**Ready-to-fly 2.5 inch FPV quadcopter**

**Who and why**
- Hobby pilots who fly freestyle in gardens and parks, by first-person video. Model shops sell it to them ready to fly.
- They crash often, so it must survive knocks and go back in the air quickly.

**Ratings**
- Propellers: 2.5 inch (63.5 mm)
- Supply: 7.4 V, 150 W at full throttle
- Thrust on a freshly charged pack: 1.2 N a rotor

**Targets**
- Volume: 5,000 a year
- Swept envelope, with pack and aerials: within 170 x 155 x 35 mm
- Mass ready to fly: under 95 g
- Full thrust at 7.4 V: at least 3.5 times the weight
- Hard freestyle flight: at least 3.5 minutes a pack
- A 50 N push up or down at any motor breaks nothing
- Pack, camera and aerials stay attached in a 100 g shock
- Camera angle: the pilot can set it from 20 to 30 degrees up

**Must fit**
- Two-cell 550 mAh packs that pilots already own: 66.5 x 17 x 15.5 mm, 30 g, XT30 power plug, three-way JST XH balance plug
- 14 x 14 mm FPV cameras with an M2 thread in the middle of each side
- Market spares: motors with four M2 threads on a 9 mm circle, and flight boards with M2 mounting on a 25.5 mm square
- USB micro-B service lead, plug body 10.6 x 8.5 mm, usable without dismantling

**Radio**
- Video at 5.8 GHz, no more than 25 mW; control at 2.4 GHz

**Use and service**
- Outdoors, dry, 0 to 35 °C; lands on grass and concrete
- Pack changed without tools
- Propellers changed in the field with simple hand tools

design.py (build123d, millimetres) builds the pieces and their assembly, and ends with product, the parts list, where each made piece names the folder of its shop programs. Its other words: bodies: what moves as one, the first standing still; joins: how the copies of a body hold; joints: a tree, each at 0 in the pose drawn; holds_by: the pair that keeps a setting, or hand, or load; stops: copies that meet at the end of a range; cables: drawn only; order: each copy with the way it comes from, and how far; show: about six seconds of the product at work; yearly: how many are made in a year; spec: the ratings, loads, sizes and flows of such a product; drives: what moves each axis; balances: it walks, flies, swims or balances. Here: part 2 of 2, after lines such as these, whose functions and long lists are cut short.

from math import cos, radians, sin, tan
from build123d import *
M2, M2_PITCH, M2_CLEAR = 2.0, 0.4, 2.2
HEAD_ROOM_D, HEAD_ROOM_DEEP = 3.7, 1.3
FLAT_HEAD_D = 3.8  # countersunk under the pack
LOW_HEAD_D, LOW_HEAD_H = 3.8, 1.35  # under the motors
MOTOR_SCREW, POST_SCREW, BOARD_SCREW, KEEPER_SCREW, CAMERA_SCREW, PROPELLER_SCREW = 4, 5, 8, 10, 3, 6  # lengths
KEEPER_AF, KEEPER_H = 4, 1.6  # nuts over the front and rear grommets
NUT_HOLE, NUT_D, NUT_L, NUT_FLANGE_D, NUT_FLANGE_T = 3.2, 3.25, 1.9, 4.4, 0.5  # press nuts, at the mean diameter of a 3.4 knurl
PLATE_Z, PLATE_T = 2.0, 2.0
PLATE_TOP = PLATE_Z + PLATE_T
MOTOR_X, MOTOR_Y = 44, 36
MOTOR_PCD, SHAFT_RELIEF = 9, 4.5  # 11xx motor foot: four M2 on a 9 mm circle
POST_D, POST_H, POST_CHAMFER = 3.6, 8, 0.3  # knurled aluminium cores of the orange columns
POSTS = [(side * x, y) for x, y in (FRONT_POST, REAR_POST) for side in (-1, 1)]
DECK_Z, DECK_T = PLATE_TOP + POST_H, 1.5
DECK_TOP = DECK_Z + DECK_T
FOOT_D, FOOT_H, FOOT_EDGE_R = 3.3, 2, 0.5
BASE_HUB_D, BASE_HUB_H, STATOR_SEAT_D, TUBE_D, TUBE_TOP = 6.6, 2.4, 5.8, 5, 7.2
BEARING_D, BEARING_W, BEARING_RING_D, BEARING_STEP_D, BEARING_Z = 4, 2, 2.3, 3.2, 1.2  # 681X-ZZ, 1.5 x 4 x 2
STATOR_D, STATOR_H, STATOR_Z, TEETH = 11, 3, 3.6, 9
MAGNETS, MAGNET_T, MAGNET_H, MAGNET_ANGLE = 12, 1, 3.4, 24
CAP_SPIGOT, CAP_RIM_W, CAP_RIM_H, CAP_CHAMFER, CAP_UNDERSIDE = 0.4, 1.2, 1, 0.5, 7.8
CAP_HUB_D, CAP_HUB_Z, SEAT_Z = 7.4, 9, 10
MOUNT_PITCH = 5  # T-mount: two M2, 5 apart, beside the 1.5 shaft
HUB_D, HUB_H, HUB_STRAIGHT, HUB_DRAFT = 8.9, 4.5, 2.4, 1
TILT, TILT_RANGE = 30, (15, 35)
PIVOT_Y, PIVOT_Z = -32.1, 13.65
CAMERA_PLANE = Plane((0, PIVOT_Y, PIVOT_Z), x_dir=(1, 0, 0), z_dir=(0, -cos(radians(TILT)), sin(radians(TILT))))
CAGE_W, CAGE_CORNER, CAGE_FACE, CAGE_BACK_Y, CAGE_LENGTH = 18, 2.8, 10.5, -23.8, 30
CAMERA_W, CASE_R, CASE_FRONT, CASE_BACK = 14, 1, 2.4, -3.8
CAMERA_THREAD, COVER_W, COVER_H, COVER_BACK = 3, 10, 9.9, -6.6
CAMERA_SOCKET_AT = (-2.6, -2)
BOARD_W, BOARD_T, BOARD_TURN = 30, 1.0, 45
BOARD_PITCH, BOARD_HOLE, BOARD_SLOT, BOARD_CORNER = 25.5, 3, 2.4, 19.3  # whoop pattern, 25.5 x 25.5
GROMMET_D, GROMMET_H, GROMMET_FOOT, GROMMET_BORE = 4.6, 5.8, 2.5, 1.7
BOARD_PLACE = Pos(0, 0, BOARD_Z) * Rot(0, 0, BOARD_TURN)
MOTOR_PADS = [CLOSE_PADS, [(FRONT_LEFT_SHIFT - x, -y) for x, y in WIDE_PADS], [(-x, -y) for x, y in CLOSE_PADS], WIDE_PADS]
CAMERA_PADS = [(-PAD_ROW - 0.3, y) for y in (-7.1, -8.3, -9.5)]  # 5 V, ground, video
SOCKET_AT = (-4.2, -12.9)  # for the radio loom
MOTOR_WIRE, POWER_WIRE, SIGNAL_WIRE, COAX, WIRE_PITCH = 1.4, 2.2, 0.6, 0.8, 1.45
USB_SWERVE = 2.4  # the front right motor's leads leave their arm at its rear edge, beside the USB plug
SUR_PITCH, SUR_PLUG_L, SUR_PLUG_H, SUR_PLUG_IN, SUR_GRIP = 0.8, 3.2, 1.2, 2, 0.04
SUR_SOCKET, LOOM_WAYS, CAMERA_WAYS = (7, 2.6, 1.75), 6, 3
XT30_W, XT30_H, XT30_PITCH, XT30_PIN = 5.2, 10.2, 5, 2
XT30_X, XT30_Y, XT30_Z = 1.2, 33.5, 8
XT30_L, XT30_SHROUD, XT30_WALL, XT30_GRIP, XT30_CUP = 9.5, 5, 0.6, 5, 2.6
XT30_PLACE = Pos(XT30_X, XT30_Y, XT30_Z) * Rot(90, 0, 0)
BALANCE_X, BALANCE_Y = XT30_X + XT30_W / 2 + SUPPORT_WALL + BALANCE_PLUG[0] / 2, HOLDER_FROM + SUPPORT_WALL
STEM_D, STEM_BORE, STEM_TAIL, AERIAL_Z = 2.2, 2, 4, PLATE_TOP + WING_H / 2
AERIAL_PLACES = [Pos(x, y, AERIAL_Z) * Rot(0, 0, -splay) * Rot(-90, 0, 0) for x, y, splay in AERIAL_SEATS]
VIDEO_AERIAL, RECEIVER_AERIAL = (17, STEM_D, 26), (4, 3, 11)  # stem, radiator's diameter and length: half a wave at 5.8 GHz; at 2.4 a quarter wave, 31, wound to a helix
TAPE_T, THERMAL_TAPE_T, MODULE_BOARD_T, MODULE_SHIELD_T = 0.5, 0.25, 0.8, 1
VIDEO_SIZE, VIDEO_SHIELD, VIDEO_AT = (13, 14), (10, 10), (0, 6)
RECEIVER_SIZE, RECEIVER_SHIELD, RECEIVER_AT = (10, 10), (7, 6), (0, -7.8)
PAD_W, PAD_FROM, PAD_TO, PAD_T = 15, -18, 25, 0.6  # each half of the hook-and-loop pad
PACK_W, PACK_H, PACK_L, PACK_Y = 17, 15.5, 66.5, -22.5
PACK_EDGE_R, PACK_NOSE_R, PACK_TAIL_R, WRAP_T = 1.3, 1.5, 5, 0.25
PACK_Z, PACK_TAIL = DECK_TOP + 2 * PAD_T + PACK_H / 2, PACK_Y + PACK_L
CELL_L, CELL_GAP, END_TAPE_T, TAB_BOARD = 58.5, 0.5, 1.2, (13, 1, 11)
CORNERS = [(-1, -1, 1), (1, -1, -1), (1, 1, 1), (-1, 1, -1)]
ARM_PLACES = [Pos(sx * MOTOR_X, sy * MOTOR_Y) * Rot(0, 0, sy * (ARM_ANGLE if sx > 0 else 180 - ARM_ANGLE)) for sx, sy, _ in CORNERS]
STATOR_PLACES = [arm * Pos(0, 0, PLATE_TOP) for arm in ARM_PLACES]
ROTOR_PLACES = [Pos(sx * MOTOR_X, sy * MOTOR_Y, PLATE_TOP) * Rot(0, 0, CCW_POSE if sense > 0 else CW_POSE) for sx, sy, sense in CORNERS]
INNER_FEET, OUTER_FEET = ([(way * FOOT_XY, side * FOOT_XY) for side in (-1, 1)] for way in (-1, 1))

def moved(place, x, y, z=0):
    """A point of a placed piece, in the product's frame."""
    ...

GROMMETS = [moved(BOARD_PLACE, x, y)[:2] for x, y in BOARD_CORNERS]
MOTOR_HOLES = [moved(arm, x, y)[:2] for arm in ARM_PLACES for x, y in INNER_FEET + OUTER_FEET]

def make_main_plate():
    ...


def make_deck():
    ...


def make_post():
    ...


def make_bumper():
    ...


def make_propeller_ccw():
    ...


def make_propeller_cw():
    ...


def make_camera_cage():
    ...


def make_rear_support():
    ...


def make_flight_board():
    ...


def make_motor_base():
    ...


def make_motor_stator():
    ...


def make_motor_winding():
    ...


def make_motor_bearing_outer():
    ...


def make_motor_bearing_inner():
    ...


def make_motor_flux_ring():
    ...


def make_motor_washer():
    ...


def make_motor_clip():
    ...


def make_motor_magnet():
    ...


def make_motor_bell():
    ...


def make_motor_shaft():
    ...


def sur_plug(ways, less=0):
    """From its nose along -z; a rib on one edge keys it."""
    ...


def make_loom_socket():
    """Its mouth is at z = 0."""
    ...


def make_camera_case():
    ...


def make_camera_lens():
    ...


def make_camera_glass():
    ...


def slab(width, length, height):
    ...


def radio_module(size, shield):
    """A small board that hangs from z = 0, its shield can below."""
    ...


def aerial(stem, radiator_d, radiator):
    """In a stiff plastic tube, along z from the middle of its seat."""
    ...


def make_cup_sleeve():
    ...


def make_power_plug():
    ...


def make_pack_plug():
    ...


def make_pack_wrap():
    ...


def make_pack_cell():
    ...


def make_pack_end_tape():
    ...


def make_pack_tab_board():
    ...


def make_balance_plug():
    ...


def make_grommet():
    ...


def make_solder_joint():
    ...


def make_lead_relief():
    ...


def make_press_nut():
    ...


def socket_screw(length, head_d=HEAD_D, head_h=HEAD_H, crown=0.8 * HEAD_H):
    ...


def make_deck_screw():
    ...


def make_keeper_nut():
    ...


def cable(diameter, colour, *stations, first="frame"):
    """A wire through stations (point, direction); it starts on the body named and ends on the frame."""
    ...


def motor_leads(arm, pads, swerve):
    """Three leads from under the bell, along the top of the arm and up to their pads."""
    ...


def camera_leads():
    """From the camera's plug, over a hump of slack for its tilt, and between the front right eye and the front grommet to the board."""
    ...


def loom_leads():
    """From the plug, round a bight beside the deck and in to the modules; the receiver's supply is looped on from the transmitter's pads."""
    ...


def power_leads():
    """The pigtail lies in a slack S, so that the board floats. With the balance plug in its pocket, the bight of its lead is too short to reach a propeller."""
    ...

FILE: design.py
def aerial_leads():
    """From the transmitter's solder pads and the receiver's U.FL plug; like the loom they leave the deck on the left, so that it opens like a book. Plug not drawn"""
    video, receiver = ((moved(place, 0, 0, -STEM_TAIL), place.z_axis.direction) for place in AERIAL_PLACES)
    on_video, under_receiver = DECK_Z - THERMAL_TAPE_T - MODULE_SHIELD_T + COAX / 2, DECK_Z - TAPE_T - MODULE_BOARD_T - COAX / 2
    outward, aft = (1, 0, 0), (0, 1, 0)
    return [cable(COAX, "black", ((VIDEO_SIZE[0] / 2 - COAX, VIDEO_AT[1] - 2, on_video), outward), ((10.6, 9, on_video - 0.4), aft), ((9.8, 18.5, 8.4), (-0.2, 1, -0.55)), video),
            cable(COAX, "black", ((RECEIVER_SIZE[0] / 2 - COAX, RECEIVER_AT[1] + 3.6, under_receiver), outward), ((12, 3, under_receiver + 0.1), aft), ((11.2, 17.5, 8.4), (-0.1, 1, -0.5)), receiver)]


def copies(name, first=1, count=1):
    return [f"{name}-{k}" for k in range(first, first + count)]


def of_motor(counts, index):
    """The copies of these pieces that belong to one motor."""
    return [copy for name, count in counts.items() for copy in copies(name, index * count + 1, count)]


def bought(name, material, finish, grams, **more):
    return {"bought": name, "material": material, "finish": finish, "grams": grams, **more}


def m2_thread(start, end, male=False):
    return {"male": male, "d": M2, "pitch": M2_PITCH, "from": list(start), "to": list(end)}


def bought_screw(length, kind="button head socket screw", start=0):
    grams = round(0.06 + 0.02 * length, 2)
    return bought(f"{kind} M2 x {length} with locking patch", "alloy steel", "blackened steel", grams, threads=[m2_thread((0, 0, -start), (0, 0, -length), male=True)])


if __name__ == "__main__":
    up = Rot(180, 0, 0)
    pack = Pos(0, PACK_Y, PACK_Z)
    camera = CAMERA_PLANE.location
    bearing_heights = (BEARING_Z, TUBE_TOP - BEARING_W)
    post, bumper, grommet, bead, keeper = make_post(), make_bumper(), make_grommet(), make_solder_joint(), make_keeper_nut()
    base, stator, winding, outer = make_motor_base(), make_motor_stator(), make_motor_winding(), make_motor_bearing_outer()
    bell, flux_ring, magnet, shaft = make_motor_bell(), make_motor_flux_ring(), make_motor_magnet(), make_motor_shaft()
    inner, washer, clip = make_motor_bearing_inner(), make_motor_washer(), make_motor_clip()
    ccw, cw, cell = make_propeller_ccw(), make_propeller_cw(), make_pack_cell()
    screw = {length: socket_screw(length) for length in (POST_SCREW, BOARD_SCREW, KEEPER_SCREW, CAMERA_SCREW, PROPELLER_SCREW)}
    motor_screw, nut = socket_screw(MOTOR_SCREW, LOW_HEAD_D, LOW_HEAD_H, 0.2), make_press_nut()
    pad, deck_screw, sleeve = slab(PAD_W, PAD_TO - PAD_FROM, PAD_T), make_deck_screw(), make_cup_sleeve()
    socket_mouth = BOARD_PLACE * Pos(SOCKET_AT[0], SOCKET_AT[1] - SUR_SOCKET[1] / 2, BOARD_T + SUR_SOCKET[2] / 2) * Rot(-90, 0, 0)
    cup_faces = (XT30_PLACE, XT30_PLACE * Pos(0, 0, -XT30_L - XT30_GRIP) * Rot(0, 180, 0))
    assembly = Compound(children=[
        Pos(0, 0, PLATE_Z) * make_main_plate(),  # Main plate-1
        Pos(0, 0, DECK_Z) * make_deck(),  # Deck-1
        *[Pos(x, y, PLATE_TOP) * post for x, y in POSTS],  # Post
        *[Pos(x, y, PLATE_Z) * up * screw[POST_SCREW] for x, y in POSTS],  # Post screw
        *[Pos(x, y, DECK_TOP) * deck_screw for x, y in POSTS],  # Deck screw
        *[arm * bumper for arm in ARM_PLACES],  # Bumper
        *[Pos(x, y, PLATE_Z) * up * motor_screw for x, y in MOTOR_HOLES],  # Motor screw
        *[place * base for place in STATOR_PLACES],  # Motor base
        *[place * stator for place in STATOR_PLACES],  # Motor stator
        *[place * winding for place in STATOR_PLACES],  # Motor winding
        *[place * Pos(0, 0, z) * outer for place in STATOR_PLACES for z in bearing_heights],  # Motor bearing outer ring
        *[place * Pos(0, 0, z) * inner for place in ROTOR_PLACES for z in bearing_heights],  # Motor bearing inner ring
        *[place * bell for place in ROTOR_PLACES],  # Motor bell
        *[place * flux_ring for place in ROTOR_PLACES],  # Motor flux ring
        *[place * Rot(0, 0, 360 / MAGNETS * k) * magnet for place in ROTOR_PLACES for k in range(MAGNETS)],  # Motor magnet
        *[place * shaft for place in ROTOR_PLACES],  # Motor shaft
        *[place * washer for place in ROTOR_PLACES],  # Motor washer
        *[place * clip for place in ROTOR_PLACES],  # Motor clip
        *[place * Pos(0, 0, SEAT_Z) * ccw for place in ROTOR_PLACES[0::2]],  # Propeller CCW
        *[place * Pos(0, 0, SEAT_Z) * cw for place in ROTOR_PLACES[1::2]],  # Propeller CW
        *[place * Pos(side * MOUNT_PITCH / 2, 0, SEAT_Z + HUB_H) * screw[PROPELLER_SCREW] for place in ROTOR_PLACES for side in (-1, 1)],  # Propeller screw
        BOARD_PLACE * make_flight_board(),  # Flight board-1
        *[Pos(x, y, PLATE_TOP) * grommet for x, y in GROMMETS],  # Grommet
        *[Pos(x, y, PLATE_Z) * nut for x, y in GROMMETS],  # Press nut
        *[Pos(x, y, PLATE_Z - NUT_FLANGE_T) * up * screw[BOARD_SCREW] for x, y in GROMMETS[1::2]],  # Board screw
        *[Pos(x, y, PLATE_Z - NUT_FLANGE_T) * up * screw[KEEPER_SCREW] for x, y in GROMMETS[0::2]],  # Keeper screw
        *[Pos(x, y, PLATE_TOP + GROMMET_H) * keeper for x, y in GROMMETS[0::2]],  # Keeper nut
        *[BOARD_PLACE * Pos(x, y, BOARD_T) * Rot(0, 0, 90 * k) * bead for k, pads in enumerate(MOTOR_PADS) for x, y in pads],  # Solder joint
        socket_mouth * make_loom_socket(),  # Loom socket-1
        socket_mouth * Pos(0, 0, SUR_PLUG_IN) * sur_plug(LOOM_WAYS),  # Loom plug-1
        BOARD_PLACE * Pos(*CAMERA_PADS[1], BOARD_T) * make_lead_relief(),  # Lead relief-1
        Pos(0, 0, 0) * make_camera_cage(),  # Camera cage-1
        camera * make_camera_case(),  # Camera case-1
        camera * make_camera_lens(),  # Camera lens-1
        camera * make_camera_glass(),  # Camera glass-1
        camera * Pos(*CAMERA_SOCKET_AT, COVER_BACK + SUR_PLUG_IN) * sur_plug(CAMERA_WAYS),  # Camera plug-1
        *[Pos(side * (CAGE_W / 2 - HEAD_ROOM_DEEP), PIVOT_Y, PIVOT_Z) * Rot(0, side * 90, 0) * screw[CAMERA_SCREW] for side in (-1, 1)],  # Camera screw
        Pos(0, 0, 0) * make_rear_support(),  # Rear support-1
        XT30_PLACE * make_power_plug(),  # Power plug-1
        *[face * Pos(0, side * XT30_PITCH / 2) * sleeve for face in cup_faces for side in (-1, 1)],  # Cup sleeve
        Pos(*VIDEO_AT, DECK_Z - THERMAL_TAPE_T) * slab(*VIDEO_SHIELD, THERMAL_TAPE_T),  # Transmitter tape-1
        Pos(*VIDEO_AT, DECK_Z - THERMAL_TAPE_T - MODULE_SHIELD_T - MODULE_BOARD_T) * up * radio_module(VIDEO_SIZE, VIDEO_SHIELD),  # Video transmitter-1
        Pos(*RECEIVER_AT, DECK_Z - TAPE_T) * slab(*RECEIVER_SIZE, TAPE_T),  # Receiver tape-1
        Pos(*RECEIVER_AT, DECK_Z - TAPE_T) * radio_module(RECEIVER_SIZE, RECEIVER_SHIELD),  # Radio receiver-1
        AERIAL_PLACES[0] * aerial(*VIDEO_AERIAL),  # Video aerial-1
        AERIAL_PLACES[1] * aerial(*RECEIVER_AERIAL),  # Receiver aerial-1
        Pos(0, (PAD_FROM + PAD_TO) / 2, DECK_TOP) * pad,  # Hook pad-1
        Pos(0, (PAD_FROM + PAD_TO) / 2, DECK_TOP + PAD_T) * pad,  # Loop pad-1
        pack * make_pack_wrap(),  # Pack wrap-1
        *[pack * Pos(0, 0, side * ((PACK_H + CELL_GAP) / 2 - WRAP_T) / 2) * cell for side in (-1, 1)],  # Pack cell
        pack * make_pack_end_tape(),  # Pack end tape-1
        pack * make_pack_tab_board(),  # Pack tab board-1
        Pos(BALANCE_X, BALANCE_Y, XT30_Z) * make_balance_plug(),  # Balance plug-1
        XT30_PLACE * Pos(0, 0, -XT30_L) * make_pack_plug(),  # Pack plug-1
    ])

MOTOR = "brushless outrunner motor 1103, 7500 KV, 7.4 V, 8 A, shaft 1.5"
CAMERA = "FPV nano camera 14 mm, CMOS, 5 V 0.1 A"
PACK = "lithium polymer pack 2S 7.4 V 550 mAh 70C, with balance lead"
FASTENER_PAD = f"self-adhesive low-profile hook-and-loop pad {PAD_W} x {PAD_TO - PAD_FROM}, sold mated"
ORANGE, CARBON = "#ee8a0c plastic", "#2b323a plastic"
ROTORS = ["front right rotor", "front left rotor", "rear left rotor", "rear right rotor"]
PROPELLERS = ["Propeller CCW-1", "Propeller CW-1", "Propeller CCW-2", "Propeller CW-2"]
STATOR_PIECES = {"Motor base": 1, "Motor stator": 1, "Motor winding": 1, "Motor bearing outer ring": 2}
ROTOR_PIECES = {"Motor bell": 1, "Motor flux ring": 1, "Motor magnet": MAGNETS, "Motor shaft": 1, "Motor bearing inner ring": 2, "Motor washer": 1, "Motor clip": 1}
CAMERA_PIECES = ["Camera case-1", "Camera lens-1", "Camera glass-1"]
PACK_PIECES = ["Pack wrap-1", "Pack cell-1", "Pack cell-2", "Pack end tape-1", "Pack tab board-1"]
ABOVE, BELOW = [0, 0, 1], [0, 0, -1]


def put(names, way, travel):
    return {"put": names, "from": [round(v, 4) for v in way], "travel": travel}


def fly(*turns, seconds):
    """All four rotors, in turns from the start."""
    return {"move": {name: 360 * count for name, count in zip(ROTORS, turns)}, "seconds": seconds, "steady": True}


product = {
    "name": "KillerBot 2.5 inch FPV quadcopter",
    "yearly": 5000,
    "pieces": {
        "Main plate": {"folder": "main_plate", "material": "FR4", "finish": CARBON},
        "Deck": {"folder": "deck", "material": "phenolic laminate", "finish": CARBON},
        "Post": {"folder": "post", "material": "aluminium 7075-T6", "finish": "black anodised", "threads": [m2_thread((0, 0, 0), (0, 0, POST_H))]},
        "Bumper": {"folder": "bumper", "material": "TPU", "finish": ORANGE},
        "Camera cage": {"folder": "camera_cage", "material": "TPU", "finish": ORANGE},
        "Rear support": {"folder": "rear_support", "material": "TPU", "finish": ORANGE},
        "Propeller CCW": {"folder": "propeller_ccw", "material": "PC", "finish": "#ea8a2a plastic"},
        "Propeller CW": {"folder": "propeller_cw", "material": "PC", "finish": "#ea8a2a plastic"},
        "Flight board": {"folder": "flight_board", "material": "FR4", "finish": "black plastic"},
        "Motor base": bought(MOTOR, "aluminium 7075", "black anodised", 0.4, threads=[m2_thread((x, y, 0), (x, y, FOOT_H)) for x, y in INNER_FEET + OUTER_FEET]),
        "Motor stator": bought(MOTOR, "electrical steel", "dark grey paint", 0.9),
        "Motor winding": bought(MOTOR, "copper", "copper", 0.65),
        "Motor bearing outer ring": bought(MOTOR, "bearing steel", "steel", 0.09),
        "Motor bearing inner ring": bought(MOTOR, "bearing steel", "steel", 0.04),
        "Motor bell": bought(MOTOR, "aluminium 7075", "black anodised", 0.4, threads=[m2_thread((x, 0, SEAT_Z), (x, 0, CAP_UNDERSIDE)) for x in (-MOUNT_PITCH / 2, MOUNT_PITCH / 2)]),
        "Motor flux ring": bought(MOTOR, "steel", "black paint", 0.65),
        "Motor magnet": bought(MOTOR, "neodymium", "nickel", 0.06),
        "Motor shaft": bought(MOTOR, "hardened steel", "steel", 0.18),
        "Motor washer": bought(MOTOR, "brass", "brass", 0.006),
        "Motor clip": bought(MOTOR, "spring steel", "blackened steel", 0.01),
        "Post screw": bought_screw(POST_SCREW),
        "Deck screw": bought_screw(POST_SCREW, "countersunk socket screw", start=(FLAT_HEAD_D - M2) / 2),
        "Motor screw": bought_screw(MOTOR_SCREW, "low head socket screw"),
        "Camera screw": bought_screw(CAMERA_SCREW),
        "Propeller screw": bought_screw(PROPELLER_SCREW),
        "Press nut": bought("knurled flanged press nut M2, for a 3.2 hole in 2 mm glass-epoxy", "steel", "zinc steel", 0.12, threads=[m2_thread((0, 0, -NUT_FLANGE_T), (0, 0, NUT_L))]),
        "Board screw": {**bought_screw(BOARD_SCREW), "finish": "zinc steel"},
        "Keeper screw": {**bought_screw(KEEPER_SCREW), "finish": "zinc steel"},
        "Keeper nut": bought("nylon hexagon nut M2, self-locking", "PA6", "black plastic", 0.02, threads=[m2_thread((0, 0, 0), (0, 0, KEEPER_H))]),
        "Loom socket": bought("JST SUR socket SM06B-SURS-TF, 6 ways, side entry", "PA6", "white plastic", 0.05),
        "Loom plug": bought("JST SUR plug 06SUR-32S, 6 ways, 0.5 A", "PA6", "white plastic", 0.03),
        "Camera plug": bought("JST SUR plug 03SUR-32S, 3 ways, 0.5 A", "PA6", "white plastic", 0.02),
        "Grommet": bought("flight controller damping grommet M2, for a 3 mm slot", "silicone", "#b4d424 rubber", 0.08),
        "Solder joint": bought("lead-free solder SAC305", "tin", "tin", 0.02),
        "Lead relief": bought("neutral-cure silicone sealant", "silicone", "black rubber", 0.01),
        "Camera case": bought(CAMERA, "ABS", "black plastic", 1.1, threads=[m2_thread((side * CAMERA_W / 2, 0, 0), (side * (CAMERA_W / 2 - CAMERA_THREAD), 0, 0)) for side in (-1, 1)]),
        "Camera lens": bought(CAMERA, "aluminium", "black anodised", 0.7),
        "Camera glass": bought(CAMERA, "glass", "#16232f plastic", 0.3),
        "Video transmitter": bought("video transmitter module 5.8 GHz 25 mW, 5 V 0.2 A, with pit mode and solder pads for its aerial", "FR4", "dark grey plastic", 1.0),
        "Radio receiver": bought("radio receiver module 2.4 GHz, 5 V 0.1 A", "FR4", "dark grey plastic", 0.45),
        "Transmitter tape": bought("thermally conductive adhesive tape 10 x 10 x 0.25, 0.6 W/m K, for 120 C", "acrylic", "white plastic", 0.04),
        "Receiver tape": bought("double-sided foam tape 10 x 10", "foam", "grey foam", 0.03),
        "Video aerial": bought("half-wave sleeve dipole aerial 5.8 GHz in a 2.2 tube, coax end stripped and tinned", "copper", "black plastic", 0.4),
        "Receiver aerial": bought("stub helical aerial 2.4 GHz, 3 x 11, U.FL", "copper", "black plastic", 0.2),
        "Cup sleeve": bought("heat-shrink sleeve 3.2 to 1.6, 4.5 long", "polyolefin rubber", "black rubber", 0.01),
        "Power plug": bought("XT30U male plug, 15 A, 30 A peak", "PA6", "yellow plastic", 0.8),
        "Pack plug": bought("XT30U female plug, 15 A, 30 A peak", "PA6", "yellow plastic", 0.9),  # sold on the pack's leads
        # The mated pad is stuck on the deck and the pack pressed on it; from then on the loop half stays on the pack and peels off the hook half at each change
        "Hook pad": bought(FASTENER_PAD, "fabric", "black fabric", 0.2),
        "Loop pad": bought(FASTENER_PAD, "fabric", "black fabric", 0.2),
        "Pack wrap": bought(PACK, "PVC", "#c2b60a plastic", 1.4),
        "Pack cell": bought(PACK, "lithium polymer in foil", "aluminium", 13.2),
        "Pack end tape": bought(PACK, "PET", "#8ea6b8 plastic", 0.1),
        "Pack tab board": bought(PACK, "FR4", "green plastic", 0.4),
        "Balance plug": bought("JST XH plug, 3 ways", "PA6", "white plastic", 0.3),  # sold on the pack's balance lead
    },
    "bodies": {
        "frame": ["Main plate-1"],
        **{name: of_motor({**ROTOR_PIECES, "Propeller screw": 2}, k) + [PROPELLERS[k]] for k, name in enumerate(ROTORS)},
        "camera": CAMERA_PIECES + ["Camera plug-1"] + copies("Camera screw", 1, 2),
    },
    "joins": [
        *[[nut, "Main plate-1", "press"] for nut in copies("Press nut", 1, 4)],
        *[[f"Grommet-{k}", screw, "press"] for k, screw in enumerate(("Keeper screw-1", "Board screw-1", "Keeper screw-2", "Board screw-2"), 1)],
        *[[propeller, f"Motor shaft-{k}", "press"] for k, propeller in enumerate(PROPELLERS, 1)],
        *[[f"Post-{k}", "Camera cage-1" if k <= 2 else "Rear support-1", "press"] for k in range(1, 5)],
        *[[joint, "Flight board-1", "solder"] for joint in copies("Solder joint", 1, 12)],
        ["Lead relief-1", "Flight board-1", "glue"],
        ["Loom socket-1", "Flight board-1", "solder"],
        ["Loom plug-1", "Loom socket-1", "press"],  # held by its sprung contacts and pulled out by hand
        ["Camera plug-1", "Camera case-1", "press"],  # the same
        ["Pack plug-1", "Power plug-1", "press"],  # the same
        ["Power plug-1", "Rear support-1", "snap"],
        *[[f"Cup sleeve-{k}", "Power plug-1" if k <= 2 else "Pack plug-1", "press"] for k in range(1, 5)],  # shrunk on
        *[[piece, "Rear support-1", "press"] for piece in ("Balance plug-1", "Video aerial-1", "Receiver aerial-1")],
        ["Transmitter tape-1", "Deck-1", "glue"],
        ["Video transmitter-1", "Transmitter tape-1", "glue"],
        ["Receiver tape-1", "Deck-1", "glue"],
        ["Radio receiver-1", "Receiver tape-1", "glue"],
        ["Hook pad-1", "Deck-1", "glue"],
        ["Loop pad-1", "Pack wrap-1", "glue"],
    ],
    "joints": [
        *[{"name": name, "type": "hinge", "on": "frame", "moves": name, "at": [sx * MOTOR_X, sy * MOTOR_Y, PLATE_TOP + STATOR_Z], "axis": [0, 0, sense]}
          for name, (sx, sy, sense) in zip(ROTORS, CORNERS)],
        {"name": "camera tilt", "type": "hinge", "on": "frame", "moves": "camera", "at": [0, PIVOT_Y, PIVOT_Z], "axis": [-1, 0, 0],
         "range": [end - TILT for end in TILT_RANGE], "holds_by": ["Camera screw-1", "Camera cage-1"]},
    ],
    "stops": [{"joint": "camera tilt", "at": end - TILT, "between": ["Camera lens-1", "Camera cage-1"]} for end in TILT_RANGE],
    # 7500 rpm a volt is 1.27 mN m an ampere: 5 A rated, 8 A peak, and 55,500 rpm free at 7.4 V.
    "drives": [{"joint": name, "by": [f"Motor stator-{k}", f"Motor bell-{k}"], "rated": 0.006, "peak": 0.010, "speed": 55500 * 6} for k, name in enumerate(ROTORS, 1)],
    "balances": True,
    # Pack, 7.4 V, 38 A: XT30 pair and two 18 AWG leads to the board's shunts and planes; the capacitors ride on the board.
    #   A flight takes 6 A in the mean and 20 A in bursts of full throttle; the flight controller reads the shunts and holds the pack to the XT30's 30 A.
    #   When the hottest speed controller passes 100 C, it holds all four motors to half thrust together.
    #   Each motor: six 12 A transistors on three gate drivers, tried at its 8 A peak, and three 26 AWG leads along its arm. A controller that loses its rotor cuts off.
    # 5 V, 1 A, from the board's converter: camera 0.1 A (three wires and a plug), video transmitter 0.2 A and radio receiver 0.1 A (one loom of six wires and a plug).
    #   The transmitter idles in pit mode until the aircraft is armed; its can gives its heat to the deck.
    # 3.3 V, 0.5 A, from the board's regulator: processor, gyro, overlay chip, the four speed controllers' processors, current amplifier.
    # No brake, encoder or stop button: the radio disarms the motors, and the XT30 isolates the aircraft.
    # No fuse or cell cut-off, which would drop it from the air: the board watches the pack's volts and amps, and a balance charger guards the cells.
    "cables": [
        *[lead for arm, pads, swerve in zip(ARM_PLACES, MOTOR_PADS, (USB_SWERVE, 0, 0, 0)) for lead in motor_leads(arm, pads, swerve)],
        *power_leads(),
        *camera_leads(),
        *loom_leads(),
        *aerial_leads(),
    ],
    "order": [
        {"put": ["Main plate-1"]},
        put(copies("Press nut", 1, 4), BELOW, 6),
        put(copies("Board screw", 1, 2) + copies("Keeper screw", 1, 2), BELOW, 14),
        *[put([f"Bumper-{k}"], arm.x_axis.direction, 14) for k, arm in enumerate(ARM_PLACES, 1)],
        *[put(of_motor({**STATOR_PIECES, **ROTOR_PIECES}, k), ABOVE, 15) for k in range(4)],
        put(copies("Motor screw", 1, 16), BELOW, 10),
        {"group": "board", "steps": [{"put": ["Flight board-1"]}, put(["Loom socket-1"], ABOVE, 5),
                                     *[put([f"Grommet-{k}"], Vector(x, y).normalized(), 8) for k, (x, y) in enumerate(GROMMETS, 1)]]},
        put(["@board"], ABOVE, 12),
        put(copies("Keeper nut", 1, 2), ABOVE, 6),
        put(copies("Solder joint", 1, 12), ABOVE, 5),
        {"group": "nose", "steps": [{"put": ["Camera cage-1"]}, put(CAMERA_PIECES, -CAMERA_PLANE.z_dir, 32), put(["Camera screw-1"], (-1, 0, 0), 8), put(["Camera screw-2"], (1, 0, 0), 8),
                                    put(["Camera plug-1"], -CAMERA_PLANE.z_dir, 4), put(copies("Post", 1, 2), ABOVE, 20)]},
        put(["@nose"], (0, -1, 0), 22),
        put(["Lead relief-1"], ABOVE, 5),  # the camera's lead is soldered to the board and sealed once the nose is on
        {"group": "pigtail", "steps": [{"put": ["Power plug-1"]}, put(copies("Cup sleeve", 1, 2), (0, -1, 0), 6)]},
        {"group": "tail", "steps": [{"put": ["Rear support-1"]}, put(copies("Post", 3, 2), ABOVE, 14), put(["@pigtail"], (0, 1, 0), 14),
                                    *[put([f"{name} aerial-1"], place.z_axis.direction, 10) for name, place in zip(("Video", "Receiver"), AERIAL_PLACES)]]},
        put(["@tail"], ABOVE, 14),  # the pigtail's leads come through the sleeve's wall, and are soldered to the board now
        put(copies("Post screw", 1, 4), BELOW, 10),
        # The video aerial's coax and the loom are soldered to the transmitter before it is taped on
        {"group": "deck", "steps": [{"put": ["Deck-1"]}, put(["Transmitter tape-1", "Receiver tape-1"], BELOW, 6), put(["Video transmitter-1", "Radio receiver-1"], BELOW, 6),
                                    put(["Hook pad-1", "Loop pad-1"], ABOVE, 6)]},
        put(["@deck"], ABOVE, 20),
        put(copies("Deck screw", 1, 4), ABOVE, 16),
        put(["Loom plug-1"], -BOARD_PLACE.y_axis.direction, 6),
        put(PROPELLERS, ABOVE, 15),
        put(copies("Propeller screw", 1, 8), ABOVE, 10),
        put(PACK_PIECES, ABOVE, 30),
        put(["Balance plug-1"], (0, 1, 0), 12),
        {"group": "pack lead", "steps": [{"put": ["Pack plug-1"]}, put(copies("Cup sleeve", 3, 2), (0, 1, 0), 6)]},
        put(["@pack lead"], (0, 1, 0), 12),
    ],
    "show": [
        {"move": {"camera tilt": TILT_RANGE[0] - TILT}, "seconds": 0.6},
        {"move": {"camera tilt": 0}, "seconds": 0.6},
        fly(1, 1, 1, 1, seconds=1),
        fly(4, 4, 4, 4, seconds=1.2),
        fly(5, 7, 7, 5, seconds=1),
        fly(6, 8, 10, 8, seconds=1),
        fly(9, 9, 13, 9, seconds=1),
    ],
    "spec": {"grams": 86, "volts": 7.4, "watts": 150, "mates": [["Flight board-1", f"holes {BOARD_PITCH}"], ["Motor base-1", f"PCD {MOTOR_PCD}"]],
             "loads": [{"on": propeller, "newtons": 1.2, "way": ABOVE} for propeller in PROPELLERS]},  # thrust on a full pack
}
